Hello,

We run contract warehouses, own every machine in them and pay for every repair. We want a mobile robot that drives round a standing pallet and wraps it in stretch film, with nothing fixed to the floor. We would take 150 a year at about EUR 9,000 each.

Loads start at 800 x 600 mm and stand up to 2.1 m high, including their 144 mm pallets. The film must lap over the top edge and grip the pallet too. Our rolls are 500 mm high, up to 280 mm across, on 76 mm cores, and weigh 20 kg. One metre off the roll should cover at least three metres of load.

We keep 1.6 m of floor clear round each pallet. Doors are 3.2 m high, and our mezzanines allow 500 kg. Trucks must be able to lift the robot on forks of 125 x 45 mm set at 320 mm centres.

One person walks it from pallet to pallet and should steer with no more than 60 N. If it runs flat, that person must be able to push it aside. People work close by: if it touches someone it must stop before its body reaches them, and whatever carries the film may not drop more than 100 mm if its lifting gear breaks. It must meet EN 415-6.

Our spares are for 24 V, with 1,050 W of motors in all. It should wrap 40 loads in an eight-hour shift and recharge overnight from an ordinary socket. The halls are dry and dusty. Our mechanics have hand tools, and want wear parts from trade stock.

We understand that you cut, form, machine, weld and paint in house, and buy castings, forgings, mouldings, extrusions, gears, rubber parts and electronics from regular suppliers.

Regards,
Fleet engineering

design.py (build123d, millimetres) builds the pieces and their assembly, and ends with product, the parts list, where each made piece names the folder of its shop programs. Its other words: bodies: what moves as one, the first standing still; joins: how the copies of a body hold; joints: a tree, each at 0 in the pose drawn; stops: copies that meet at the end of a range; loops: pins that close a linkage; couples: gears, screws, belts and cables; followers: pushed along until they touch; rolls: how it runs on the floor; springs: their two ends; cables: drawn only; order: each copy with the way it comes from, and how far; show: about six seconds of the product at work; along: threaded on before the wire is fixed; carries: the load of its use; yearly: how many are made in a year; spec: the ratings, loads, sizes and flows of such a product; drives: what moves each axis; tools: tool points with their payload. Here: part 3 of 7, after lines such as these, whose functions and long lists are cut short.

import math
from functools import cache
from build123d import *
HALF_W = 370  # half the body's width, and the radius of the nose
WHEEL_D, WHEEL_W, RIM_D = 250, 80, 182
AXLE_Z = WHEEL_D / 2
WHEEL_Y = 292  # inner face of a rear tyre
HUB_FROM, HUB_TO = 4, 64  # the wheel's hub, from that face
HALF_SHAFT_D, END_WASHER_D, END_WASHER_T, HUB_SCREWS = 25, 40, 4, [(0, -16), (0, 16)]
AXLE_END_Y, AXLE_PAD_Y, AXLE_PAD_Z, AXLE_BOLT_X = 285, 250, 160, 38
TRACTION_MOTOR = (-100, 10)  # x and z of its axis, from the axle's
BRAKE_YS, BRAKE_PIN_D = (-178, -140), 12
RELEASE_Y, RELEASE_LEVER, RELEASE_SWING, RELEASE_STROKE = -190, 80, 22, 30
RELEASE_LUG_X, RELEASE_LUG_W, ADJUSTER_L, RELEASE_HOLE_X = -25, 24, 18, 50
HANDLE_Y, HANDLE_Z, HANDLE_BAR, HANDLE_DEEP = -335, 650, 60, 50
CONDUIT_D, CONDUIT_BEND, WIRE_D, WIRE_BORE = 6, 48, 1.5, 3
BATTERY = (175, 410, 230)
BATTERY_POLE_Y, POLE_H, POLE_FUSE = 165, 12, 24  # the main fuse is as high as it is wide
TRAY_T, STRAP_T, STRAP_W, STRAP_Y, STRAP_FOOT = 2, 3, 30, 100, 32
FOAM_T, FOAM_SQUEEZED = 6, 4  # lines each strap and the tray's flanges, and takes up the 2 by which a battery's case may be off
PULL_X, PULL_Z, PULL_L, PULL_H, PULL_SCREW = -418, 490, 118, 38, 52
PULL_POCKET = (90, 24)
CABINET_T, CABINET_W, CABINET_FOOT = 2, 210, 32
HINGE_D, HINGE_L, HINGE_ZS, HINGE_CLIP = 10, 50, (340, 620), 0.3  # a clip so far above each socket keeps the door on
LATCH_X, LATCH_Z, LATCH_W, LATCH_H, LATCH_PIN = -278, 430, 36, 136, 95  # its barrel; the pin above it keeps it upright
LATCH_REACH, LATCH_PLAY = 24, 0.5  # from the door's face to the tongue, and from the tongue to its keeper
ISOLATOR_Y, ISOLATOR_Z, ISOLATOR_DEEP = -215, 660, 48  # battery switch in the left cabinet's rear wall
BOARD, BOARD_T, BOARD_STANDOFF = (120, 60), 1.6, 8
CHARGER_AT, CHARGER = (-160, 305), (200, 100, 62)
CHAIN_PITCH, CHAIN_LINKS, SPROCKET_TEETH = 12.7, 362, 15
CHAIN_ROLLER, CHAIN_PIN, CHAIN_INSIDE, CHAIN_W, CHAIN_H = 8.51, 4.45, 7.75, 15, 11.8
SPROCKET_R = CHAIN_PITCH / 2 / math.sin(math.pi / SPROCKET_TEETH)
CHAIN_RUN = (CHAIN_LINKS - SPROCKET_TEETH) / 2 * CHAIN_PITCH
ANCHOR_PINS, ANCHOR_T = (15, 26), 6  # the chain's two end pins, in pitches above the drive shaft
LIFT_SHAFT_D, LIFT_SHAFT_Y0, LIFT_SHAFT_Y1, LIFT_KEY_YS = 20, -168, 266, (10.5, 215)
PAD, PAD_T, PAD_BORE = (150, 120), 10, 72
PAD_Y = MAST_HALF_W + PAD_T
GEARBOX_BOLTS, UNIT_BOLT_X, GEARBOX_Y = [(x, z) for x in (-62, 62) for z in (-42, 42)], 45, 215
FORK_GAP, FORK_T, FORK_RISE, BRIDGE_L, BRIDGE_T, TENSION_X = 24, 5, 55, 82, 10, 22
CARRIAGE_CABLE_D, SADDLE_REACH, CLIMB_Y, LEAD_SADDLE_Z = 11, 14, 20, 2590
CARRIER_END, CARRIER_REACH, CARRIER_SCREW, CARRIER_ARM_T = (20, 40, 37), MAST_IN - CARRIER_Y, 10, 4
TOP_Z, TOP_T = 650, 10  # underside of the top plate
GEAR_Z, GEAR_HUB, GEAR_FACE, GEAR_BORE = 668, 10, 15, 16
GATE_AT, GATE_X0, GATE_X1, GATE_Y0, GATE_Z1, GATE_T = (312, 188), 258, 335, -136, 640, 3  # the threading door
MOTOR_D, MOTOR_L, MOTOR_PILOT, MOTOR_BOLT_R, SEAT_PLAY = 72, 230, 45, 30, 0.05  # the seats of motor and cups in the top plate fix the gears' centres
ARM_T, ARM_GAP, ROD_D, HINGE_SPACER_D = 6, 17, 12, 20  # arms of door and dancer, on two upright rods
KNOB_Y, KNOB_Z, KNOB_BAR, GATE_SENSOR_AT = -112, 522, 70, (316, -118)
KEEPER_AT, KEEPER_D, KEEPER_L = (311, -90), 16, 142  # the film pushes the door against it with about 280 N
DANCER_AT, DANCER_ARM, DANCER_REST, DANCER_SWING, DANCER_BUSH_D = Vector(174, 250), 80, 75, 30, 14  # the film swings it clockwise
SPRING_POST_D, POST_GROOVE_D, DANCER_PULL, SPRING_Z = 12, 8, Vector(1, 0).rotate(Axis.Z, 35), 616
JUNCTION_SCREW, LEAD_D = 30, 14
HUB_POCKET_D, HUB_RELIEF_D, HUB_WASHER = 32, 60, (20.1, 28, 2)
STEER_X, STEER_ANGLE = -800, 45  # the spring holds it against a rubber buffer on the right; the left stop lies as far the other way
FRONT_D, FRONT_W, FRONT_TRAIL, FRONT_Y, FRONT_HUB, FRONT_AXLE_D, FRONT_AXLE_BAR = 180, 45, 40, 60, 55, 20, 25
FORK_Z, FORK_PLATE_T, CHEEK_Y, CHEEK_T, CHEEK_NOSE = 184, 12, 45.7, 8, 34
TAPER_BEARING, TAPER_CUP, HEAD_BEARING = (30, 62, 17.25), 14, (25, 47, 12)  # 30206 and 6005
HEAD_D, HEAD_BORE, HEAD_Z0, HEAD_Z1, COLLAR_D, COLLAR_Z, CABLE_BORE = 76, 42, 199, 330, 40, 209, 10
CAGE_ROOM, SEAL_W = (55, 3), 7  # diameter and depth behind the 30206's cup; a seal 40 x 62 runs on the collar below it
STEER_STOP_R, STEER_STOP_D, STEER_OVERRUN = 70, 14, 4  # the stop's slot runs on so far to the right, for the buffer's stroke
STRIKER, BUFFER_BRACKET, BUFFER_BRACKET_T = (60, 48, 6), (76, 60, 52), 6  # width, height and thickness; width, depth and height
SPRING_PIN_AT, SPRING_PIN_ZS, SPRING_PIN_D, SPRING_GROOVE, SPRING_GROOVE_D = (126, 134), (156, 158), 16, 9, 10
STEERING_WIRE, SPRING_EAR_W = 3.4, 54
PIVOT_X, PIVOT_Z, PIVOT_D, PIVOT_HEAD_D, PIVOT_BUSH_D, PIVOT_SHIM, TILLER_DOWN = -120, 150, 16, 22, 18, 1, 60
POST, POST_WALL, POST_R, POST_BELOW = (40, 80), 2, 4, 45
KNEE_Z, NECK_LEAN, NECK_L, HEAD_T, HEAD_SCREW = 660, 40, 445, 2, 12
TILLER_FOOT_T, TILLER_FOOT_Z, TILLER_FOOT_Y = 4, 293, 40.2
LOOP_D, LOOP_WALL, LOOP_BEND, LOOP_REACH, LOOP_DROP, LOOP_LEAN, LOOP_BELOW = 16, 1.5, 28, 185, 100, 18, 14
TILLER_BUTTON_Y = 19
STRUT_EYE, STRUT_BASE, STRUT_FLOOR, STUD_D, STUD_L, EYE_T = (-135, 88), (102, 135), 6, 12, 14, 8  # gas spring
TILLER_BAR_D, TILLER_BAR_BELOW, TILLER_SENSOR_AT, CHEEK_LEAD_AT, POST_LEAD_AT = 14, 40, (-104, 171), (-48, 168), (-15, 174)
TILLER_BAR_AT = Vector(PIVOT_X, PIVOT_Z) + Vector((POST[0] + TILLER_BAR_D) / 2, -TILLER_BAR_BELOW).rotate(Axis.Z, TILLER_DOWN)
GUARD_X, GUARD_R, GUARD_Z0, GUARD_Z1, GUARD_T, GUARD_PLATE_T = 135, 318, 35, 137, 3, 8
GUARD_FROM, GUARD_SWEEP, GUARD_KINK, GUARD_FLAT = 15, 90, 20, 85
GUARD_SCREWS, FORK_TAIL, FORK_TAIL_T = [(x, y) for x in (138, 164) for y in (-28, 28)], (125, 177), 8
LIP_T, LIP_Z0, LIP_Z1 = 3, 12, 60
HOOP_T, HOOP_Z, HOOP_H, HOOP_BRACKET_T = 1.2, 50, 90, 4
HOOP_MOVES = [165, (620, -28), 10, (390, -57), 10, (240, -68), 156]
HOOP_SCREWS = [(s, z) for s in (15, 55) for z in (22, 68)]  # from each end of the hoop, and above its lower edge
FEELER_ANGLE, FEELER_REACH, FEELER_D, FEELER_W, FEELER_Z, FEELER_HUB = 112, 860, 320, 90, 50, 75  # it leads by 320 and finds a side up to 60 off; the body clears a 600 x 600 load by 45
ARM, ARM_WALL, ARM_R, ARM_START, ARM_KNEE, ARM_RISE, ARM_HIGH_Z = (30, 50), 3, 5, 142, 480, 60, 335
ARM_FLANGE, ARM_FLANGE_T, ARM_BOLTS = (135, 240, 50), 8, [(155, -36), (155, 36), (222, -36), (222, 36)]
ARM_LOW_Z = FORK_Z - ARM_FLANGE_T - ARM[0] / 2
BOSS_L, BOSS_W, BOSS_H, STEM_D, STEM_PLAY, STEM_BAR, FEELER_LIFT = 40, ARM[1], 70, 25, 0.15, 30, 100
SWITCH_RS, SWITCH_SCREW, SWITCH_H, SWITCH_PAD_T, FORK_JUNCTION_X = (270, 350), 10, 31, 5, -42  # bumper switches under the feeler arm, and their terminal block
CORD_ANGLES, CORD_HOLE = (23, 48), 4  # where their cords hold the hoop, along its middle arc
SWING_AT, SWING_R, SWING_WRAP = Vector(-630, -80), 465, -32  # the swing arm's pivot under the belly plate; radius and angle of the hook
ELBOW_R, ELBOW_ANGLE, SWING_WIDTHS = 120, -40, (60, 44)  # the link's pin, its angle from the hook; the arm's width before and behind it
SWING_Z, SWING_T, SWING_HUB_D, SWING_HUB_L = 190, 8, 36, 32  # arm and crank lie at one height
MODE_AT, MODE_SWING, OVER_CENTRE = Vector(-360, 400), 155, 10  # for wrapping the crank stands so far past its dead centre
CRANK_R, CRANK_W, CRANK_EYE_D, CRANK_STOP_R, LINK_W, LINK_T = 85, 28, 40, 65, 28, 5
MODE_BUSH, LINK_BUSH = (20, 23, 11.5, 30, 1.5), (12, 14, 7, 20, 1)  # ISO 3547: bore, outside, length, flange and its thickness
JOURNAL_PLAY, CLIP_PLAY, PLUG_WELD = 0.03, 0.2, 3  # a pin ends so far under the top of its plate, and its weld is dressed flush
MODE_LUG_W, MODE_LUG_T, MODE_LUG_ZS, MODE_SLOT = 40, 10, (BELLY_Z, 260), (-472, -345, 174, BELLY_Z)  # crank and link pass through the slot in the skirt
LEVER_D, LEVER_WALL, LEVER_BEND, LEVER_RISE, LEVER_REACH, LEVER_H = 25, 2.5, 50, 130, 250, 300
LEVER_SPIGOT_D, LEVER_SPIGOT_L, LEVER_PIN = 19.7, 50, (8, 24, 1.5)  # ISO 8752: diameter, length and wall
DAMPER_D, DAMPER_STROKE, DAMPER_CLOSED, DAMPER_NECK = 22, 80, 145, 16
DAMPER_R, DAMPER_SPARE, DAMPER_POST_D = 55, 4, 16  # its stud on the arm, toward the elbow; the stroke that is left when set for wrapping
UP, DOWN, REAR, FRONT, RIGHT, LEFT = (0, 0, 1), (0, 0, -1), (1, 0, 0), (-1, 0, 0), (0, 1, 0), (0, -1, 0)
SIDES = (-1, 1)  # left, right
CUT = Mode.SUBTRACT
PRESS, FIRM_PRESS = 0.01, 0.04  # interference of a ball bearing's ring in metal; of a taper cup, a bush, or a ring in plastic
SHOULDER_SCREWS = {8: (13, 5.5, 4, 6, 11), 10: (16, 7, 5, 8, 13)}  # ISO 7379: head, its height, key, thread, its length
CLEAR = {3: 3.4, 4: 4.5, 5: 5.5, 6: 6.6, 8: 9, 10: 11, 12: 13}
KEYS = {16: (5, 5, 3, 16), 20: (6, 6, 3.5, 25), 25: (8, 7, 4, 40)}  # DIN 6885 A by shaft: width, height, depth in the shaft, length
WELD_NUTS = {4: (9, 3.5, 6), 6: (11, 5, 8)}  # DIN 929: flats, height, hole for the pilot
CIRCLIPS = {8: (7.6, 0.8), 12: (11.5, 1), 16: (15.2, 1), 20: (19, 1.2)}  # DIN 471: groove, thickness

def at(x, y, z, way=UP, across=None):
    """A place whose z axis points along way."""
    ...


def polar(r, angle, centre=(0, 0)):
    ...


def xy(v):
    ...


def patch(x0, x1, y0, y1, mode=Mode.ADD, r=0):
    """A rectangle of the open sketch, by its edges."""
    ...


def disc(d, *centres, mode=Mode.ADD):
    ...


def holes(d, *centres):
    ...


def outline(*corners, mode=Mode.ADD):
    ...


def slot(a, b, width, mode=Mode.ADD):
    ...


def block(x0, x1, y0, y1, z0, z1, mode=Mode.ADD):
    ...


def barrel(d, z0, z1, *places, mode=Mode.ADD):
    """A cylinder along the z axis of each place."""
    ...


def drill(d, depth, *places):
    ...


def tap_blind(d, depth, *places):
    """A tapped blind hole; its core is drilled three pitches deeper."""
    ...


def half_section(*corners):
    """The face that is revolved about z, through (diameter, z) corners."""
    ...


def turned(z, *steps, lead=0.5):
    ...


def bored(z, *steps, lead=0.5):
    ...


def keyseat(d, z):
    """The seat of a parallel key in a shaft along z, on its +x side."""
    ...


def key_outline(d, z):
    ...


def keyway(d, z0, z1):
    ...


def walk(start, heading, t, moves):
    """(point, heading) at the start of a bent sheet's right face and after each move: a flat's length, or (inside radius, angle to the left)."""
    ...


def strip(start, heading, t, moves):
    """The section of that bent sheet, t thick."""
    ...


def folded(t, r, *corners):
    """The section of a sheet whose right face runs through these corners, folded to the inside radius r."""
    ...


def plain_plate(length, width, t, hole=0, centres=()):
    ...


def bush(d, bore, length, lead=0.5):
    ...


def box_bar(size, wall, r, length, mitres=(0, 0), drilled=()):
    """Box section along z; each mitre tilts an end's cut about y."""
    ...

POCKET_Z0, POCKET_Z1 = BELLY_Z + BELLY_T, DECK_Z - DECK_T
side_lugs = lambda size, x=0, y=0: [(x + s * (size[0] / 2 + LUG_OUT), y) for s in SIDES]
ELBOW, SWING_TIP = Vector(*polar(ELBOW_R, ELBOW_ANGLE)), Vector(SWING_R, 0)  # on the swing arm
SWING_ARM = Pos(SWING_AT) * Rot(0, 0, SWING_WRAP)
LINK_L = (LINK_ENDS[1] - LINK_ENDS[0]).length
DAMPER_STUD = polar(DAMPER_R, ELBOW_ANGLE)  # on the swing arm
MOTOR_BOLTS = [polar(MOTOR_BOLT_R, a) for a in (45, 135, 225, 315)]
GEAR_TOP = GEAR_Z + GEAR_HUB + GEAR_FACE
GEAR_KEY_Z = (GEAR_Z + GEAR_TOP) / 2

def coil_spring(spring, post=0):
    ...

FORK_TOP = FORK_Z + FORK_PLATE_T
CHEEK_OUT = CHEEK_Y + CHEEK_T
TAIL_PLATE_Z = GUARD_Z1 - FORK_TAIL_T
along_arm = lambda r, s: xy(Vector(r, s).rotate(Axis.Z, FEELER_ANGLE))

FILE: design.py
def cheek(right):
    with BuildPart() as plate:
        with BuildSketch():
            outline((PIVOT_X, FORK_Z), (PIVOT_X, PIVOT_Z - CHEEK_NOSE), (-55, 122), (10, 62), (70, 62), (FORK_TAIL[1], 110), (FORK_TAIL[1], TAIL_PLATE_Z),
                    (FORK_TAIL[0] - 1, TAIL_PLATE_Z), (FORK_TAIL[0] - 8, 148), (88, 148), (70, FORK_Z))
            disc(2 * CHEEK_NOSE, (PIVOT_X, PIVOT_Z))
            holes(PIVOT_D + 0.2, (PIVOT_X, PIVOT_Z))
            holes(FRONT_AXLE_BAR + 0.3, (FRONT_TRAIL, FRONT_D / 2))
            holes(TILLER_BAR_D + 0.2, xy(TILLER_BAR_AT))
            if right:
                holes(STUD_D + 0.2, STRUT_BASE)
                holes(12, TILLER_SENSOR_AT)
                holes(LEAD_D, CHEEK_LEAD_AT)
        extrude(amount=CHEEK_T)
    return plate.part


def make_left_cheek():
    return cheek(right=False)


def make_right_cheek():
    return cheek(right=True)


def make_fork_tail():
    middle = sum(FORK_TAIL) / 2
    return plain_plate(FORK_TAIL[1] - FORK_TAIL[0], 2 * CHEEK_OUT + 16, FORK_TAIL_T, 6, [(x - middle, y) for x, y in GUARD_SCREWS])


FRONT_END = FRONT_Y + FRONT_HUB - 0.5


def make_front_axle():
    with BuildPart() as axle:
        turned(-FRONT_END, (FRONT_AXLE_D - 0.02, -FRONT_Y), (FRONT_AXLE_BAR, FRONT_Y), (FRONT_AXLE_D - 0.02, FRONT_END))
        tap_blind(8, 18, at(0, 0, -FRONT_END, DOWN), at(0, 0, FRONT_END))
    return axle.part

def make_steering_shaft():
    """Hollow, for the leads of the tiller and the bumper; M20 at the top."""
    seat = HEAD_Z1 - HEAD_BEARING[2] - 1
    with BuildPart() as shaft:
        turned(FORK_Z - 5, (TAPER_BEARING[0], FORK_TOP), (COLLAR_D, COLLAR_Z), (TAPER_BEARING[0], COLLAR_Z + 20), (28, seat), (HEAD_BEARING[0], HEAD_Z1 - 1), (16.4, HEAD_Z1 + 4), (20, HEAD_Z1 + 28))
        bored(FORK_Z - 5, (CABLE_BORE, HEAD_Z1 + 28))
    return shaft.part


def plain_pin(d, length):
    with BuildPart() as pin:
        turned(0, (d, length))
    return pin.part


def make_steering_stop():
    return plain_pin(STEER_STOP_D, POCKET_Z0 - FORK_Z + 4)


def make_tiller_bar():
    return plain_pin(TILLER_BAR_D, 2 * CHEEK_OUT)


def eye_stud(d, length):
    """The eye of a gas spring or damper turns on it, between its shoulder and a circlip."""
    groove, clip = CIRCLIPS[8]
    with BuildPart() as stud:
        turned(-length, (d, 0), (8, EYE_T + 0.4), (groove, EYE_T + 0.5 + clip), (8, EYE_T + 3.5))
    return stud.part


def make_strut_stud():
    return eye_stud(STUD_D, STUD_L)


STEERING = at(STEER_X, 0, 0) * Rot(0, 0, -STEER_ANGLE)
SPRING_ENDS = [(STEERING * Pos(*SPRING_PIN_AT, SPRING_PIN_ZS[0] + SPRING_GROOVE)).position, (SWING_ARM * Pos(SWING_R, 0, SPRING_PIN_ZS[1] + SPRING_GROOVE)).position]
SPRING_WAY = (SPRING_ENDS[1] - SPRING_ENDS[0]).normalized()
SPRING_HOOKS = [p + SPRING_WAY * s * (SPRING_GROOVE_D + STEERING_WIRE) / 2 for p, s in zip(SPRING_ENDS, SIDES)]
# For wrapping it pulls the feeler against the load; for travel it is nearly slack, and lies in line with the steering axis when steered about 15 degrees to the right
STEERING_SPRING = dict(wire=STEERING_WIRE, outer=30, active_coils=88, free_length=358, fitted_length=math.ceil((SPRING_HOOKS[1] - SPRING_HOOKS[0]).length))


def make_steering_spring():
    return coil_spring(STEERING_SPRING, SPRING_PIN_D)


SWING_TOP = SWING_Z + SWING_T
SWING_HUB_Z = SWING_TOP - SWING_HUB_L
SWING_WASHER_Z = SWING_HUB_Z - MODE_BUSH[4] - HUB_WASHER[2]
LINK_TOP = SWING_Z - CLIP_PLAY - LINK_BUSH[4]
LINK_CLIP_Z = SWING_Z - CLIP_PLAY - LINK_BUSH[2]
DAMPER_SEAT_Z = SWING_Z + SWING_T / 2 - STUD_L  # the shoulders of its stud and its post
LEVER_Z = MODE_LUG_ZS[1] + MODE_LUG_T + MODE_BUSH[4]
LEVER_CORNERS = [(0, 0), (0, LEVER_RISE), (-LEVER_REACH, LEVER_RISE), (-LEVER_REACH, LEVER_H)]


def make_swing_arm():
    """Its elbow takes the link, and clears the fork plate's ear."""
    with BuildPart() as arm:
        with BuildSketch():
            slot((0, 0), xy(ELBOW), SWING_WIDTHS[0])
            slot(xy(ELBOW), xy(SWING_TIP), SWING_WIDTHS[1])
            holes(SWING_HUB_D + 0.3, (0, 0))
            holes(STUD_D + 0.2, DAMPER_STUD)
            holes(LINK_BUSH[0] + 0.2, xy(ELBOW))
            holes(SPRING_PIN_D + 0.3, xy(SWING_TIP))
        extrude(amount=SWING_T)
    return arm.part


def make_swing_hub():
    return bush(SWING_HUB_D, MODE_BUSH[1], SWING_HUB_L)


def hanging_pin(d, seat, top):
    """Welded into the plate whose top is given; what turns on it lies on a circlip at the height seat."""
    groove, clip = CIRCLIPS[d]
    with BuildPart() as pin:
        turned(seat - 4, (d - JOURNAL_PLAY, seat - clip), (groove, seat + 0.1), (d - JOURNAL_PLAY, top - PLUG_WELD))
    return pin.part


def make_swing_pivot():
    return hanging_pin(MODE_BUSH[0], SWING_WASHER_Z, POCKET_Z0)


def make_link_pin():
    return hanging_pin(LINK_BUSH[0], LINK_CLIP_Z, SWING_TOP)


def make_damper_post():
    return eye_stud(DAMPER_POST_D, POCKET_Z0 - PLUG_WELD - DAMPER_SEAT_Z)


def make_mode_link():
    with BuildPart() as link:
        with BuildSketch():
            slot((0, 0), (LINK_L, 0), LINK_W)
            holes(LINK_BUSH[1], (0, 0), (LINK_L, 0))
        extrude(amount=LINK_T)
    return link.part


def make_mode_crank():
    with BuildPart() as crank:
        with BuildSketch():
            slot((0, 0), (CRANK_R, 0), CRANK_W)
            disc(CRANK_EYE_D, (0, 0))
            holes(MODE_BUSH[0] + 0.2, (0, 0))
            holes(LINK_BUSH[0] + 0.2, (CRANK_R, 0))
        extrude(amount=SWING_T)
    return crank.part


def make_mode_shaft():
    """A taper below the lever's spigot leads the journal into its bushes."""
    d, foot, top = MODE_BUSH[0] - JOURNAL_PLAY, SWING_Z - 5, LEVER_Z + LEVER_SPIGOT_L
    with BuildPart() as shaft:
        revolve(half_section((0, foot), (d - 1, foot), (d, foot + 0.5), (d, LEVER_Z - 1), (LEVER_SPIGOT_D, LEVER_Z),
                             (LEVER_SPIGOT_D, top - 0.5), (LEVER_SPIGOT_D - 1, top), (0, top)), Axis.Z)
        drill(LEVER_PIN[0], LEVER_D, at(0, LEVER_D / 2, LEVER_Z + LEVER_SPIGOT_L / 2, RIGHT))
    return shaft.part


def make_mode_lug():
    with BuildPart() as lug:
        with BuildSketch():
            patch(-MODE_LUG_W / 2, MODE_LUG_W / 2, HALF_W - MODE_AT.Y, 0)
            disc(MODE_LUG_W, (0, 0))
            holes(MODE_BUSH[1], (0, 0))
        extrude(amount=MODE_LUG_T)
    return lug.part


def make_mode_lever():
    """A cranked tube; its upright end is the grip."""
    with BuildPart() as lever:
        with BuildLine(Plane.XZ):
            FilletPolyline(*LEVER_CORNERS, radius=LEVER_BEND)
        with BuildSketch():
            Circle(LEVER_D / 2)
            Circle(LEVER_D / 2 - LEVER_WALL, mode=CUT)
        sweep()
        drill(LEVER_PIN[0], LEVER_D, at(0, LEVER_D / 2, LEVER_SPIGOT_L / 2, RIGHT))
    return lever.part


POST_Z = PIVOT_Z - POST_BELOW


def make_tiller_post():
    return box_bar(POST, POST_WALL, POST_R, KNEE_Z - POST_Z, (0, -NECK_LEAN / 2),
                   [(PIVOT_BUSH_D, POST[1], [at(0, POST[1] / 2, POST_BELOW, RIGHT)]), (LEAD_D, POST_WALL, [at(POST[0] / 2, POST_LEAD_AT[0], POST_LEAD_AT[1] - POST_Z, REAR)])])


def make_tiller_neck():
    return box_bar(POST, POST_WALL, POST_R, NECK_L, (NECK_LEAN / 2, 0), [(CLEAR[4], POST[0], [at(POST[0] / 2, 0, NECK_L - HEAD_SCREW, REAR)])])


def make_tiller_foot():
    """Wraps the post; its right side runs down as the gas spring's lever."""
    front, back, out = -POST[0] / 2 - TILLER_FOOT_T, POST[0] / 2 - POST_R, TILLER_FOOT_Y + TILLER_FOOT_T
    eye = (STRUT_EYE[0] - PIVOT_X, STRUT_EYE[1])
    with BuildPart() as foot:
        with BuildSketch(Plane.XY.offset(POST_Z)):
            add(folded(TILLER_FOOT_T, 4, (back, out), (front, out), (front, -out), (back, -out)))
        extrude(amount=TILLER_FOOT_Z - POST_Z)
        with BuildSketch(Plane.XZ.offset(-out)):
            outline((-10, POST_Z), (back, POST_Z), polar(12, -40, eye), polar(12, 80, eye))
            disc(24, eye)
            holes(STUD_D + 0.2, eye)
        extrude(amount=TILLER_FOOT_T)
        drill(PIVOT_BUSH_D, 2 * out, at(0, out, PIVOT_Z, RIGHT))
    return foot.part


def make_pivot_pin():
    groove, clip = CIRCLIPS[PIVOT_D]
    grip = 2 * CHEEK_OUT + PIVOT_SHIM + 0.2
    with BuildPart() as pin:
        turned(-4, (PIVOT_HEAD_D, 0), (PIVOT_D - 0.05, grip), (groove, grip + clip + 0.1), (PIVOT_D - 0.05, grip + 4))
    return pin.part


HEAD_HALF = POST[0] / 2 - POST_WALL - 0.1


def make_tiller_head():
    with BuildPart() as head:
        with BuildSketch(Plane.XZ):
            add(folded(HEAD_T, 2, (HEAD_HALF, -HEAD_SCREW - 8), (HEAD_HALF, 4), (-HEAD_HALF, 4), (-HEAD_HALF, -HEAD_SCREW - 8)))
        extrude(amount=POST[1] / 2 - POST_R, both=True)
        drill(16.2, HEAD_T, *[at(0, s * TILLER_BUTTON_Y, 4) for s in SIDES])
        drill(WELD_NUTS[4][2], HEAD_T, at(HEAD_HALF, 0, -HEAD_SCREW, REAR), at(-HEAD_HALF, 0, -HEAD_SCREW, FRONT))
    return head.part


LOOP_CORNERS = [(0, 0), (LOOP_REACH - POST[1] / 2, 0), (LOOP_REACH - POST[1] / 2 - LOOP_DROP * math.tan(math.radians(LOOP_LEAN)), -LOOP_DROP), (0, -LOOP_DROP)]


def make_tiller_loop():
    with BuildPart() as loop:
        with BuildLine():
            FilletPolyline(*LOOP_CORNERS, radius=LOOP_BEND)
        with BuildSketch(Plane.YZ):
            Circle(LOOP_D / 2)
            Circle(LOOP_D / 2 - LOOP_WALL, mode=CUT)
        sweep()
    return loop.part


GUARD_PATH = (polar(GUARD_R - GUARD_T, GUARD_FROM, (GUARD_X, 0)), GUARD_FROM - 90, GUARD_T, [(GUARD_R - GUARD_T, -GUARD_SWEEP), 6, (3, -GUARD_KINK), GUARD_FLAT])
FACET_END, FACET_HEADING = walk(*GUARD_PATH)[-1]
FACET = Pos(FACET_END) * Rot(0, 0, FACET_HEADING) * Pos(5 - GUARD_FLAT, GUARD_T, 0)  # the guard's flat end: x along the hoop, y outward
HOOP_PATH = (xy(FACET.position), FACET_HEADING, HOOP_T, HOOP_MOVES)
HOOP_TIP, HOOP_HEADING = walk(*HOOP_PATH)[-1]
HOOP_END = Pos(HOOP_TIP) * Rot(0, 0, HOOP_HEADING)
LEFT_HOOP_HOLES = [FACET * at(s, 0, HOOP_Z + z, RIGHT) for s, z in HOOP_SCREWS]
RIGHT_HOOP_HOLES = [HOOP_END * at(-s, 0, HOOP_Z + z, RIGHT) for s, z in HOOP_SCREWS]
SWITCH_PAD_Z = ARM_LOW_Z - ARM[0] / 2 - SWITCH_PAD_T
CORD_HOLES = [Pos(p) * Rot(0, 0, heading) * at(0, 0, SWITCH_PAD_Z - SWITCH_H / 2, RIGHT)
              for angle in CORD_ANGLES for p, heading in walk(*HOOP_PATH[:3], [*HOOP_MOVES[:3], (HOOP_MOVES[3][0], -angle)])[-1:]]
BUMPER_SWITCHES = [at(x, y, SWITCH_PAD_Z, UP, (hole.position.X - x, hole.position.Y - y, 0)) for (x, y), hole in zip([along_arm(r, 0) for r in SWITCH_RS], CORD_HOLES)]  # each points along its cord
SWITCH_HOLES = [place * Pos(0, s * SWITCH_SCREW, 0) for place in BUMPER_SWITCHES for s in SIDES]


def make_guard_wall():
    with BuildPart() as wall:
        with BuildSketch(Plane.XY.offset(GUARD_Z0)):
            add(strip(*GUARD_PATH))
        extrude(amount=GUARD_Z1 - GUARD_Z0)
        drill(CLEAR[6], GUARD_T, *LEFT_HOOP_HOLES)
    return wall.part


def make_guard_plate():
    facet = lambda s, n: xy((FACET * Pos(s, n)).position)
    rim = lambda a, r=GUARD_R + 150: polar(r, a, (GUARD_X, 0))
    with BuildPart() as plate:
        with BuildSketch():
            disc(2 * GUARD_R, (GUARD_X, 0))
            outline(facet(-60, 0), facet(GUARD_FLAT - 5, 0), facet(GUARD_FLAT - 5, -42), (247, -146), (242, -110), (FORK_TAIL[0], -CHEEK_OUT), (FORK_TAIL[0], CHEEK_OUT),
                    rim(GUARD_FROM, GUARD_R - 20), rim(GUARD_FROM), rim(-20), rim(-55), mode=Mode.INTERSECT)
            holes(CLEAR[6], *GUARD_SCREWS)
        extrude(amount=GUARD_PLATE_T)
    return plate.part


def make_guard_lip():
    r = GUARD_R - GUARD_T - LIP_T
    with BuildPart() as lip:
        with BuildSketch():
            add(strip(polar(r, GUARD_FROM), GUARD_FROM - 90, LIP_T, [(r, -GUARD_SWEEP)]))
        extrude(amount=LIP_Z1 - LIP_Z0)
    return lip.part


def make_bumper_hoop():
    with BuildPart() as hoop:
        with BuildSketch(Plane.XY.offset(HOOP_Z)):
            add(strip(*HOOP_PATH))
        extrude(amount=HOOP_H)
        barrel(CLEAR[6], 0, HOOP_T, *LEFT_HOOP_HOLES, *RIGHT_HOOP_HOLES, mode=CUT)
        barrel(CORD_HOLE, -1, HOOP_T + 1, *CORD_HOLES, mode=CUT)
    return hoop.part


def make_hoop_bracket():
    with BuildPart() as bracket:
        with BuildSketch():
            patch(0, HOOP_SCREWS[0][0] + HOOP_SCREWS[-1][0], HOOP_Z, ARM_LOW_Z - ARM[0] / 2, r=4)
            holes(CLEAR[6], *[(s, HOOP_Z + z) for s, z in HOOP_SCREWS])
        extrude(amount=HOOP_BRACKET_T)
    return bracket.part


def make_arm_flange():
    start, end, half = ARM_FLANGE
    with BuildPart() as flange:
        with BuildSketch():
            patch(start, end, -half, half, r=8)
            holes(CLEAR[8], *ARM_BOLTS)
        extrude(amount=ARM_FLANGE_T)
    return flange.part


FEELER = STEERING * Rot(0, 0, FEELER_ANGLE)  # x along the arm
ARM_ROOT = at(ARM_START, 0, ARM_LOW_Z, REAR, DOWN)
RISER_L = (ARM_HIGH_Z - ARM_LOW_Z) / math.sin(math.radians(ARM_RISE))
ARM_ELBOW = ARM_KNEE + RISER_L * math.cos(math.radians(ARM_RISE))
ARM_END_L = FEELER_REACH - BOSS_L / 2 - ARM_ELBOW


def make_arm_root():
    return box_bar(ARM, ARM_WALL, ARM_R, ARM_KNEE - ARM_START, (0, ARM_RISE / 2))


def make_switch_pad():
    with BuildPart() as pad:
        with BuildSketch():
            patch(SWITCH_RS[0] - 20, SWITCH_RS[1] + 20, -ARM[1] / 2, ARM[1] / 2)
            holes(4, *[xy(p.position.rotate(Axis.Z, -FEELER_ANGLE)) for p in SWITCH_HOLES])
        extrude(amount=SWITCH_PAD_T)
    return pad.part


def make_striker():
    """Welded on the arm's rear side, where it meets the steering buffer."""
    return plain_plate(*STRIKER)


def make_arm_riser():
    return box_bar(ARM, ARM_WALL, ARM_R, RISER_L, (-ARM_RISE / 2, -ARM_RISE / 2))


def make_arm_end():
    return box_bar(ARM, ARM_WALL, ARM_R, ARM_END_L, (ARM_RISE / 2, 0))


def make_feeler_boss():
    with BuildPart() as boss:
        Box(BOSS_L, BOSS_W, BOSS_H)
        barrel(STEM_D, -BOSS_H / 2, BOSS_H / 2, mode=CUT)
        drill(8, BOSS_W / 2, at(0, -BOSS_W / 2, 0, LEFT))
    return boss.part


STEM_TOP = ARM_HIGH_Z + BOSS_H / 2


def make_feeler_stem():
    with BuildPart() as stem:
        turned(FEELER_Z + 0.5, (FRONT_AXLE_D - 0.02, FEELER_Z + FEELER_HUB), (STEM_BAR, STEM_TOP - BOSS_H - FEELER_LIFT), (STEM_D - STEM_PLAY, STEM_TOP))
        tap_blind(8, 18, at(0, 0, FEELER_Z + 0.5, DOWN))
        tap_blind(10, 22, at(0, 0, STEM_TOP))
    return stem.part


# ======== Standard parts

CAP_HEADS = {3: (5.5, 2.5), 4: (7, 3), 5: (8.5, 4), 6: (10, 5), 8: (13, 6), 10: (16, 8), 12: (18, 10)}  # ISO 4762: head, key
BUTTON_HEADS = {3: (5.7, 1.65, 2), 4: (7.6, 2.2, 2.5), 5: (9.5, 2.75, 3), 6: (10.5, 3.3, 4)}  # ISO 7380: head, height, key
HEX_HEADS = {8: (13, 5.3), 10: (16, 6.4), 12: (18, 7.5)}  # ISO 4017: flats, height
LARGE_WASHERS = {6: (6.4, 18, 1.6), 8: (8.4, 24, 2)}  # ISO 7093


def hexagon(flats, z0, z1, mode=Mode.ADD):
    extrude(Face(Wire.make_polygon([(*polar(flats / math.sqrt(3), 60 * k), z0) for k in range(6)])), amount=z1 - z0, dir=UP, mode=mode)


def shank(d, length):
    revolve(half_section((0, 0), (d, 0), (d, d / 10 - length), (0.8 * d, -length), (0, -length)), Axis.Z)


@cache
def make_screw(standard, d, length):
    with BuildPart() as screw:
        shank(d, length)
        if standard == "ISO4762":
            head, key = CAP_HEADS[d]
            revolve(half_section((0, 0), (head, 0), (head, 0.9 * d), (head - 0.2 * d, d), (0, d)), Axis.Z)
            hexagon(key, 0.45 * d, d, CUT)
        elif standard == "ISO7380":
            head, high, key = BUTTON_HEADS[d]
            revolve(half_section((0, 0), (head, 0), (head, 0.15 * high), (0.88 * head, 0.45 * high), (0.68 * head, 0.78 * high), (1.2 * key, high), (0, high)), Axis.Z)
            hexagon(key, 0.3 * high, high, CUT)
        else:
            hexagon(HEX_HEADS[d][0], 0, HEX_HEADS[d][1])
    return screw.part


@cache
def make_tapping_screw():
    with BuildPart() as screw:
        revolve(half_section((0, -9.5), (2.9, -7), (2.9, 0), (5.5, 0), (5.5, 1.2), (3.6, 2.4), (0, 2.4)), Axis.Z)
        for turn in (0, 90):
            with Locations(Pos(0, 0, 2.4) * Rot(0, 0, turn)):
                Box(3, 0.7, 2.6, mode=CUT)
    return screw.part


@cache
def make_set_screw():
    with BuildPart() as screw:
        shank(6, 6)
        hexagon(3, -2.5, 0, CUT)
    return screw.part


@cache
def make_nut(d, flats, high, collar=0):
    with BuildPart() as nut:
        hexagon(flats, 0, high)
        if collar:
            barrel(0.9 * flats, high, high + collar)
        barrel(d, 0, high + collar, mode=CUT)
    return nut.part


@cache
def make_weld_nut(d):
    flats, high, pilot = WELD_NUTS[d]
    with BuildPart() as nut:
        hexagon(flats, 0, high)
        barrel(pilot - 0.06, -0.6, 0)
        barrel(d, -0.6, high, mode=CUT)
    return nut.part


@cache
def make_washer(bore, outside, t):
    return bush(outside, bore, t, lead=0)


@cache
def make_circlip(d):
    groove, t = CIRCLIPS[d]
    with BuildPart() as clip:
        with BuildSketch():
            Circle(groove / 2 + 0.1 * d + 0.7)
            disc(0.2 * d + 1.5, *[polar(groove / 2 + 0.1 * d + 1, s * 24) for s in SIDES])
            holes(groove, (0, 0))
            patch(0, d, -0.05 * d, 0.05 * d, CUT)
        extrude(amount=t)
    return clip.part


@cache
def make_roller_circlip():
    with BuildPart() as clip:
        with BuildSketch():
            Circle(33.7 / 2)
            holes(27.5, (0, 0))
            patch(0, 20, -3, 3, CUT)
        extrude(amount=1.2)
    return clip.part


@cache
def make_key(d):
    with BuildPart() as key:
        extrude(key_outline(d, 0), amount=KEYS[d][1], dir=REAR)
    return key.part


def ring_split(size):
    return size[0] + 0.32 * (size[1] - size[0])


@cache
def make_inner_ring(size):
    with BuildPart() as ring:
        barrel(ring_split(size), 0, size[2])
        bored(0, (size[0], size[2]), lead=0.4)
    return ring.part


@cache
def make_outer_ring(size):
    """With its balls and seals."""
    bore, outside, width = size
    seal = outside - 0.25 * (outside - bore)
    with BuildPart() as ring:
        turned(0, (outside, width), lead=0.4)
        bored(0, (seal, 0.4), (ring_split(size) + 0.1, width - 0.4), (seal, width), lead=0)
    return ring.part


def make_taper_cup():
    """Its back lies on z = 0."""
    with BuildPart() as cup:
        revolve(half_section((49.5, 0), (60, 0), (62, 1), (62, TAPER_CUP), (56.4, TAPER_CUP)), Axis.Z)
    return cup.part


def make_taper_cone():
    """With its rollers and cage."""
    high = TAPER_BEARING[2]
    with BuildPart() as cone:
        revolve(half_section((30, high - 16), (50.05, high - 16), (56.3, TAPER_CUP), (52, 15.5), (44, 15.5), (44, high), (32, high), (30, high - 1)), Axis.Z)
    return cone.part


@cache
def make_pivot_bush():
    with BuildPart() as part:
        turned(-11, (PIVOT_BUSH_D + FIRM_PRESS, 0), (24, 1), lead=0.2)
        barrel(PIVOT_D + 0.05, -11, 1, mode=CUT)
    return part.part


@cache
def make_flanged_bush(bore, outside, length, flange, t):
    with BuildPart() as part:
        turned(t - length, (outside + FIRM_PRESS, 0), (flange, t), lead=0.2)
        barrel(bore + 0.05, t - length, t, mode=CUT)
    return part.part


def make_lever_pin():
    d, length, wall = LEVER_PIN
    with BuildPart() as pin:
        turned(-length / 2, (d, length / 2))
        barrel(d - 2 * wall, -length / 2, length / 2, mode=CUT)
        block(0, d, -0.5, 0.5, -length / 2, length / 2, CUT)
    return pin.part


def make_lever_plug():
    """The tube squeezes its two ribs."""
    bore = LEVER_D - 2 * LEVER_WALL
    stem, rib = bore - 1, bore + 1
    with BuildPart() as plug:
        turned(-13, (stem, -10), (rib, -8), (stem, -5), (rib, -3), (stem, 0), (LEVER_D, 4))
        barrel(bore - 7, -13, 0, mode=CUT)
    return plug.part


def make_dancer_bush():
    return bush(DANCER_BUSH_D + FIRM_PRESS, ROD_D + 0.1, ARM_T, lead=0.2)


@cache
def make_shoulder_screw(d, length):
    head, high, key, m, threaded = SHOULDER_SCREWS[d]
    with BuildPart() as screw:
        turned(-length - threaded, (m, -length), (d, 0), (head, high), lead=0.3)
        hexagon(key, high / 2, high, CUT)
    return screw.part


@cache
def make_hinge_clip():
    with BuildPart() as clip:
        with BuildSketch():
            Circle(4.5)
            holes(4, (0, 0))
            patch(-5, 0, -1.67, 1.67, CUT)
        extrude(amount=0.7)
    return clip.part


def make_steering_seal():
    outside = TAPER_BEARING[1]
    with BuildPart() as seal:
        revolve(half_section((COLLAR_D + 2, 0), (outside, 0), (outside, SEAL_W), (outside - 4, SEAL_W), (outside - 4, 2), (COLLAR_D + 6, 2), (COLLAR_D + 6, 6), (COLLAR_D, 6), (COLLAR_D, 5)), Axis.Z)
    return seal.part


@cache
def make_standoff():
    with BuildPart() as standoff:
        hexagon(5.5, 0, BOARD_STANDOFF)
        shank(3, 6)
        barrel(3, 2, BOARD_STANDOFF, mode=CUT)
    return standoff.part


@cache
def make_buffer(d, high, thread, stud):
    with BuildPart() as buffer:
        turned(0, (d, high), lead=1.5)
        shank(thread, stud)
    return buffer.part


def make_spring_post(reach):
    """The spring hooks into the groove, so far from the plate."""
    with BuildPart() as post:
        turned(0, (SPRING_POST_D, reach - 2), (POST_GROOVE_D, reach + 2), (SPRING_POST_D, reach + 6), lead=0.3)
        shank(8, ARM_T)
    return post.part


# ======== Bought units: wheels and drives

@cache
def make_tyre(d, rim, width, edge):
    with BuildPart() as tyre:
        with BuildSketch(Plane.XZ) as section:
            patch(rim / 2, d / 2, 0, width)
            fillet(section.vertices().group_by(Axis.X)[-1], edge)
        revolve(axis=Axis.Z)
    return tyre.part


def wheel_centre(rim, width, hub, hub_from, hub_to, bore):
    """Cast aluminium, with five pockets between its spokes."""
    with BuildPart() as centre:
        revolve(half_section((bore, hub_from), (hub, hub_from), (hub + 6, width / 4), (rim - 12, width / 4), (rim - 8, 2), (rim, 2), (rim, width - 2), (rim - 8, width - 2),
                             (rim - 12, width - 8), (hub + 6, width - 14), (hub, hub_to + 3), (hub - 10, hub_to + 3), (hub - 10, hub_to), (bore, hub_to)), Axis.Z)
        with BuildSketch(Plane.XY.offset(width / 4 + 6)):
            with PolarLocations(0, 5):
                outline(polar(hub / 2 + 5, -14), polar(rim / 2 - 7, -18), polar(rim / 2 - 7, 0), polar(rim / 2 - 7, 18), polar(hub / 2 + 5, 14))
        extrude(amount=width, mode=CUT)
    return centre.part


@cache
def make_rear_wheel():
    with BuildPart() as wheel:
        add(wheel_centre(RIM_D, WHEEL_W, 54, HUB_FROM, HUB_TO, HALF_SHAFT_D))
        keyway(HALF_SHAFT_D, 0, WHEEL_W)
        drill(4, 12, *[(x, y, HUB_TO) for x, y in HUB_SCREWS])
    return wheel.part


FRONT_RIM, FRONT_INSET = 130, 8  # the tyre begins so far along the hub


@cache
def make_front_wheel():
    return wheel_centre(FRONT_RIM, FRONT_W, 44, 1 - FRONT_INSET, FRONT_HUB - FRONT_INSET - 4, 28.1)


@cache
def make_wheel_bearings(length):
    """The inner rings of a wheel's two ball bearings, with their spacer."""
    return bush(28, FRONT_AXLE_D, length)


def make_feeler_rim():
    with BuildPart() as rim:
        revolve(half_section((28.1, 1), (50, 1), (50, 35), (160, 35), (190, 6), (208, 0), (208, 3), (200, 8), (200, 67), (208, 72), (208, 75), (190, 69), (160, 40), (50, 40), (50, 74), (28.1, 74)), Axis.Z)
    return rim.part


def make_feeler_tyre():
    low, high = (FEELER_HUB - FEELER_W) / 2, (FEELER_HUB + FEELER_W) / 2
    with BuildPart() as tyre:
        revolve(half_section((200, 8), (208, 3), (232, low), (286, low), (310, low + 10), (FEELER_D, low + 28), (FEELER_D, high - 28), (310, high - 10), (286, high), (232, high), (208, 72), (200, 67)), Axis.Z)
    return tyre.part


ALONG_Y = at(0, 0, 0, RIGHT)
TRACTION_AXIS = at(TRACTION_MOTOR[0], 0, TRACTION_MOTOR[1], RIGHT)
SHAFT_ROOT_Y, PAD_RISE, PAD_THICK = AXLE_END_Y - 40, AXLE_PAD_Z - AXLE_Z, 12
AXLE_TIP_Y, WHEEL_KEY_Y = WHEEL_Y + HUB_TO - 0.5, WHEEL_Y + (HUB_FROM + HUB_TO) / 2


def make_transaxle():
    """Gear case with the differential, and the axle tubes with their bearings and lip seals."""
    with BuildPart() as case:
        barrel(44, -AXLE_END_Y, AXLE_END_Y, ALONG_Y)
        barrel(140, 20, 90, ALONG_Y)
        barrel(104, 20, 90, TRACTION_AXIS)
        barrel(76, -10, 120, ALONG_Y)
        for s in SIDES:
            block(-AXLE_BOLT_X - 14, AXLE_BOLT_X + 14, s * (AXLE_PAD_Y - 22), s * (AXLE_PAD_Y + 22), PAD_RISE - PAD_THICK, PAD_RISE)
            block(-20, 20, s * (AXLE_PAD_Y - 22), s * (AXLE_PAD_Y + 22), 0, PAD_RISE)
            barrel(30.1, s * SHAFT_ROOT_Y, s * AXLE_END_Y, ALONG_Y, mode=CUT)
        drill(CLEAR[8], PAD_THICK, *[(a * AXLE_BOLT_X, b * AXLE_PAD_Y, PAD_RISE) for a in SIDES for b in SIDES])
    return case.part


def make_traction_motor():
    with BuildPart() as motor:
        barrel(100, -140, 20, TRACTION_AXIS)
        barrel(104, -140, -118, TRACTION_AXIS)
    return motor.part


def make_traction_brake():
    with BuildPart() as brake:
        barrel(84, *BRAKE_YS, TRACTION_AXIS)
        barrel(BRAKE_PIN_D + 0.1, BRAKE_YS[0], BRAKE_YS[0] + 20, TRACTION_AXIS, mode=CUT)
    return brake.part


def make_brake_lever():
    """Turns the cam that lifts the brake's armature; the brake's springs bring it back."""
    face = RELEASE_Y - BRAKE_YS[0]
    with BuildPart() as lever:
        turned(face - 19, (BRAKE_PIN_D, face + 0.1), (24, 3))
        with BuildSketch():
            slot((0, 0), (0, RELEASE_LEVER), 14)
            holes(5, (0, RELEASE_LEVER))
        extrude(amount=2, both=True)
    return lever.part


@cache
def make_half_shaft():
    with BuildPart() as shaft:
        turned(SHAFT_ROOT_Y, (30, WHEEL_Y + HUB_FROM), (HALF_SHAFT_D, AXLE_TIP_Y))
        keyseat(HALF_SHAFT_D, WHEEL_KEY_Y)
        drill(10, 26, (0, 0, AXLE_TIP_Y))
    return shaft.part


WORM_AXIS = at(0, GEARBOX_Y, 40, FRONT)


def make_lift_gearbox():
    with BuildPart() as case:
        with BuildSketch(Plane.XZ.offset(-PAD_Y - 8)):
            RectangleRounded(*PAD, 8)
            holes(CLEAR[8], *GEARBOX_BOLTS)
        extrude(amount=8)
        barrel(80, PAD_Y, GEARBOX_Y, ALONG_Y)
        with BuildSketch(Plane.XZ.offset(-GEARBOX_Y)):
            patch(-50, 50, -50, 72, r=14)
        extrude(amount=39, both=True)
        barrel(35.1, PAD_Y, GEARBOX_Y + 39, ALONG_Y, mode=CUT)
    return case.part


OUTPUT_SCREW = at(0, -16, LIFT_SHAFT_Y1 - 6, LEFT)


def make_lift_output():
    with BuildPart() as sleeve:
        turned(GEARBOX_Y - 39, (35, LIFT_SHAFT_Y1))
        bored(GEARBOX_Y - 39, (LIFT_SHAFT_D, LIFT_SHAFT_Y1))
        keyway(LIFT_SHAFT_D, GEARBOX_Y - 39, LIFT_SHAFT_Y1)
        barrel(6, -8, 8, OUTPUT_SCREW, mode=CUT)
    return sleeve.part


def make_lift_motor():
    with BuildPart() as motor:
        barrel(84, 50, 195, WORM_AXIS)
        barrel(88, 175, 195, WORM_AXIS)
    return motor.part


def make_lift_brake():
    with BuildPart() as brake:
        barrel(76, 195, 223, WORM_AXIS)
    return brake.part


def make_lift_encoder():
    with BuildPart() as encoder:
        barrel(50, 223, 245, WORM_AXIS)
    return encoder.part

def make_bearing_unit():
    """UCFL204: housing with the outer ring."""
    with BuildPart() as unit:
        with BuildSketch():
            disc(23, *[(s * UNIT_BOLT_X, 0) for s in SIDES])
            outline((-49, -10.5), (-11, -28), (11, -28), (49, -10.5), (49, 10.5), (11, 28), (-11, 28), (-49, 10.5))
            holes(12, *[(s * UNIT_BOLT_X, 0) for s in SIDES])
        extrude(amount=12)
        turned(0, (60, 25.5), lead=1.5)
        bored(0, (42, 6.5), (28.3, 23.5), (42, 25.5), lead=0)
    return unit.part


UNIT_SCREW = at(16, 0, 28.8, REAR)


def make_bearing_unit_ring():
    with BuildPart() as ring:
        turned(2.3, (28.2, 33.3))
        bored(2.3, (LIFT_SHAFT_D, 33.3))
        drill(6, 8, UNIT_SCREW)
    return ring.part


def sprocket_teeth():
    """ISO 606 for 08B; a gap points along +x."""
    with BuildSketch(Plane.XY.offset(-3.6)) as teeth:
        Circle(33.1)
        with PolarLocations(SPROCKET_R, SPROCKET_TEETH):
            Circle(CHAIN_ROLLER / 2 + 0.08, mode=CUT)
            outline((-1.7, -4), (3.5, -6), (3.5, 6), (-1.7, 4), mode=CUT)
    return teeth.sketch


SPROCKET_SCREW = at(0, 16, 14, RIGHT)


def make_sprocket():
    with BuildPart() as wheel:
        extrude(sprocket_teeth(), amount=7.2)
        barrel(45, 0, 24.4)
        bored(-3.6, (LIFT_SHAFT_D, 24.4))
        keyway(LIFT_SHAFT_D, -3.6, 24.4)
        barrel(6, -8, 8, SPROCKET_SCREW, mode=CUT)
    return wheel.part


def make_chain_idler():
    with BuildPart() as wheel:
        extrude(sprocket_teeth(), amount=7.2)
        barrel(40, -8, 8)
        barrel(20.1, -8, 8, mode=CUT)
    return wheel.part


def make_chain_idler_ring():
    return bush(20, 12.1, FORK_GAP)


def make_chain():
    """x and y are the robot's x and z."""
    run, wrap, step = CHAIN_RUN / CHAIN_PITCH, SPROCKET_TEETH / 2, 360 / SPROCKET_TEETH
    pins = [(SPROCKET_R, s * CHAIN_PITCH) if s < run else polar(SPROCKET_R, (s - run) * step, (0, CHAIN_RUN)) if s < run + wrap
            else (-SPROCKET_R, CHAIN_RUN - (s - run - wrap) * CHAIN_PITCH) if s < 2 * run + wrap else polar(SPROCKET_R, 180 + (s - 2 * run - wrap) * step)
            for s in range(CHAIN_LINKS)]
    with BuildPart() as chain:
        with BuildSketch(Plane.XY.offset(CHAIN_INSIDE / 2), Plane.XY.offset(-CHAIN_W / 2)):
            slot((0, 0), (0, CHAIN_RUN), 2 * SPROCKET_R + CHAIN_H)
            slot((0, 0), (0, CHAIN_RUN), 2 * SPROCKET_R - CHAIN_H, CUT)
        extrude(amount=(CHAIN_W - CHAIN_INSIDE) / 2)
        barrel(CHAIN_ROLLER, -CHAIN_INSIDE / 2, CHAIN_INSIDE / 2, *pins[:ANCHOR_PINS[0]], *pins[ANCHOR_PINS[1] + 1:])
        barrel(CHAIN_PIN, -CHAIN_INSIDE / 2, CHAIN_INSIDE / 2, *[pins[k] for k in ANCHOR_PINS])
    return chain.part


def make_film_motor():
    with BuildPart() as motor:
        turned(-MOTOR_L, (MOTOR_D, -82), (MOTOR_D - 3, -78), (MOTOR_D, 0), (MOTOR_PILOT, 5))
        drill(20.1, 25, (0, 0, 5))
        drill(5, 10, *MOTOR_BOLTS)
    return motor.part


def make_film_motor_shaft():
    with BuildPart() as shaft:
        turned(-20, (20, GEAR_Z - TOP_Z), (GEAR_BORE - 0.02, GEAR_TOP - TOP_Z - 0.5), lead=0.3)
        keyseat(GEAR_BORE, GEAR_KEY_Z - TOP_Z)
        drill(6, 14, (0, 0, GEAR_TOP - TOP_Z - 0.5))
    return shaft.part


STRUT_WAY = Vector(*STRUT_EYE) - Vector(*STRUT_BASE)
ALONG_X = at(0, 0, 0, REAR)


def strut_tube(d, neck, end):
    with BuildPart() as tube:
        barrel(16, -EYE_T / 2, EYE_T / 2)
        barrel(EYE_T - 0.5, 0, neck, ALONG_X)
        barrel(d, neck, end, ALONG_X)
        barrel(8.1, neck + STRUT_FLOOR, end, ALONG_X, mode=CUT)
        barrel(8.1, -EYE_T, EYE_T, mode=CUT)
    return tube.part


def strut_rod(neck, length):
    with BuildPart() as rod:
        barrel(16, -EYE_T / 2, EYE_T / 2)
        barrel(EYE_T - 0.5, -neck, 0, ALONG_X)
        barrel(8, -length, -neck, ALONG_X)
        barrel(8.1, -EYE_T, EYE_T, mode=CUT)
    return rod.part


def make_gas_spring():
    return strut_tube(18, 22, 138)


def make_gas_spring_rod():
    return strut_rod(20, 135)


def make_damper():
    return strut_tube(DAMPER_D, DAMPER_NECK, DAMPER_CLOSED - DAMPER_NECK)


def make_damper_rod():
    return strut_rod(DAMPER_NECK, DAMPER_CLOSED - DAMPER_NECK - STRUT_FLOOR)


# ======== Bought units: fittings

def make_star_knob():
    with BuildPart() as knob:
        barrel(14, 0, 13)
        with BuildSketch(Plane.XY.offset(13)):
            Circle(20)
            holes(11, *[polar(21, 360 / 7 * k) for k in range(7)])
        extrude(amount=13)
        shank(8, 16)
    return knob.part


@cache
def make_hood_pull():
    with BuildPart() as pull:
        with BuildSketch():
            SlotOverall(PULL_L, PULL_H)
            holes(3.1, (-PULL_SCREW, 0), (PULL_SCREW, 0))
        extrude(amount=1.5)
        with BuildSketch():
            SlotOverall(*PULL_POCKET)
        extrude(amount=-12)
        with BuildSketch(Plane.XY.offset(1.5)):
            SlotOverall(PULL_POCKET[0] - 2, PULL_POCKET[1] - 2)
        extrude(amount=-12.5, mode=CUT)
    return pull.part


@cache
def make_hinge_pin():
    with BuildPart() as half:
        turned(-HINGE_L / 2, (HINGE_D, 0), (5, HINGE_L / 2 + HINGE_CLIP), (4, HINGE_L / 2 + HINGE_CLIP + 0.75), (5, HINGE_L / 2 + 3))
    return half.part


@cache
def make_hinge_socket():
    with BuildPart() as half:
        turned(0, (HINGE_D, HINGE_L / 2))
        barrel(5.1, 0, HINGE_L / 2, mode=CUT)
    return half.part


@cache
def make_latch_housing():
    with BuildPart() as housing:
        with BuildSketch():
            patch(-LATCH_W / 2, LATCH_W / 2, -20, LATCH_H - 20, r=3)
        extrude(amount=6)
        with BuildSketch(Plane.XY.offset(6)):
            patch(-11, 11, 22, LATCH_H - 26, r=5)
        extrude(amount=5)
        barrel(22, 0.2 - LATCH_REACH, 0)
        barrel(6, -4, 0, (0, LATCH_PIN))
        barrel(12.1, -LATCH_REACH, 6, mode=CUT)
    return housing.part


@cache
def make_latch_barrel():
    with BuildPart() as lock:
        with BuildSketch(Plane.XY.offset(6.1)):
            RectangleRounded(22, 30, 4)
        extrude(amount=3)
        barrel(16, 9, 11)
        barrel(12, -LATCH_REACH, 6.1)
        block(-1, 1, -4, 4, 5, 11, CUT)
    return lock.part


@cache
def make_tongue():
    with BuildPart() as tongue:
        with BuildSketch():
            slot((0, 0), (30, 0), 20)
        extrude(amount=-4)
    return tongue.part


def make_knob_tongue():
    """A ramp of 15 degrees along each edge draws the door shut, and lets it off gently."""
    with BuildPart() as tongue:
        add(make_tongue())
        with BuildSketch(Plane.YZ.offset(12)):
            for s in SIDES:
                outline((s * 2.5, 0), (s * 10, 0), (s * 10, -2))
        extrude(amount=30, mode=CUT)
    return tongue.part


KNOB_REACH = GATE_X1 - KEEPER_AT[0] + KEEPER_D / 2 + LATCH_PLAY


def make_knob_housing():
    with BuildPart() as housing:
        turned(0.2 - KNOB_REACH, (22, 0), (28, 4))
        barrel(12.1, -KNOB_REACH, 4, mode=CUT)
    return housing.part


def make_gate_knob():
    with BuildPart() as knob:
        turned(-KNOB_REACH, (12, 4.1), (22, 28), lead=1)
        barrel(12, -KNOB_BAR / 2, KNOB_BAR / 2, at(0, 0, 21, RIGHT))
    return knob.part


def make_release_housing():
    with BuildPart() as housing:
        turned(-HANDLE_DEEP, (12, 0), (20, 4))
        bored(-HANDLE_DEEP, (WIRE_BORE, 4 - HANDLE_DEEP), (8.1, 4), lead=0)
    return housing.part


def make_release_handle():
    with BuildPart() as handle:
        turned(4 - HANDLE_DEEP, (8, 19))
        barrel(12, -HANDLE_BAR / 2, HANDLE_BAR / 2, at(0, 0, 19, RIGHT))
    return handle.part


def make_cable_adjuster():
    with BuildPart() as adjuster:
        shank(6, 12)
        hexagon(10, 0, 4)
        barrel(9, 4, ADJUSTER_L)
        barrel(WIRE_BORE, -12, ADJUSTER_L, mode=CUT)
    return adjuster.part


@cache
def make_cable_saddle():
    """Stands on z = 0; the cable runs along y."""
    with BuildPart() as saddle:
        block(-8, 8, -10, 10, 0, SADDLE_REACH + 8)
        barrel(CARRIAGE_CABLE_D + 0.2, -10, 10, at(0, 0, SADDLE_REACH, RIGHT), mode=CUT)
        barrel(5, 0, 8, mode=CUT)
    return saddle.part


@cache
def make_carrier_end():
    """Stands on z = 0 and grips the cable, which runs along y."""
    wide, long, high = CARRIER_END
    with BuildPart() as end:
        block(-wide / 2, wide / 2, -long / 2, long / 2, 0, high)
        barrel(CARRIAGE_CABLE_D + 0.2, -long / 2, long / 2, at(0, 0, CARRIER_REACH, RIGHT), mode=CUT)
        barrel(5, 0, 8, *[(0, s * CARRIER_SCREW) for s in SIDES], mode=CUT)
    return end.part


@cache
def make_strap_foam():
    half, high = BATTERY[0] + FOAM_SQUEEZED, BATTERY[2] + TRAY_T + FOAM_SQUEEZED
    with BuildPart() as foam:
        with BuildSketch(Plane.XZ):
            add(folded(FOAM_T, 1, (half, 60), (half, high), (-half, high), (-half, 60)))
        extrude(amount=STRAP_W / 2, both=True)
    return foam.part


@cache
def make_tray_foam():
    return plain_plate(2 * BATTERY[0], STRAP_W, FOAM_T)


def make_grommet(hole, grip):
    lip = hole + (6 if hole > 20 else 2)
    with BuildPart() as grommet:
        turned(-grip - 2, (lip, -grip), (hole, 0), (lip, 2), lead=0)
        bored(-grip - 2, (hole - 4, 2))
    return grommet.part


def make_gland():
    with BuildPart() as gland:
        hexagon(24, 0, 4)
        turned(-9, (20, 4), (23, 22), lead=1)
        barrel(CARRIAGE_CABLE_D + 0.2, -9, 22, mode=CUT)
    return gland.part


# ======== Bought units: electrics

POLES = [(0, s * BATTERY_POLE_Y) for s in SIDES]  # tapped M8


@cache
def make_battery():
    with BuildPart() as battery:
        with BuildSketch():
            RectangleRounded(*BATTERY[:2], 6)
        extrude(amount=BATTERY[2])
        chamfer(battery.edges().group_by(Axis.Z)[0], 2.5)
        barrel(20, BATTERY[2], BATTERY[2] + POLE_H, *POLES)
        barrel(8, BATTERY[2], BATTERY[2] + POLE_H, *POLES, mode=CUT)
    return battery.part


def make_main_fuse():
    with BuildPart() as fuse:
        turned(0, (POLE_FUSE, POLE_FUSE), lead=1)
        shank(8, POLE_H - 2)
    return fuse.part


def make_isolator():
    with BuildPart() as body:
        barrel(44, -ISOLATOR_DEEP, -CABINET_T)
        barrel(22, -15, 0, mode=CUT)
    return body.part


def make_isolator_knob():
    with BuildPart() as knob:
        turned(-14, (22, 0), (40, 10), lead=1)
        with BuildSketch(Plane.XY.offset(10)):
            SlotOverall(44, 10)
        extrude(amount=15)
    return knob.part


def lugged(size, lugs, screw, lug_t, fins=0):
    """A case on z = 0 with two fixing lugs."""
    with BuildPart() as case:
        with BuildSketch():
            slot(*lugs, 2.5 * screw)
            holes(CLEAR[screw], *lugs)
        extrude(amount=lug_t)
        with BuildSketch():
            RectangleRounded(*size[:2], 2)
        extrude(amount=size[2])
        if fins:
            with Locations((0, size[1] / 6, size[2])):
                with GridLocations(size[0] / (fins + 1), 0, fins, 1):
                    Box(4, size[1] / 2, 16, mode=CUT)
    return case.part


def make_charger():
    return lugged(CHARGER, side_lugs(CHARGER), 5, 2, fins=12)
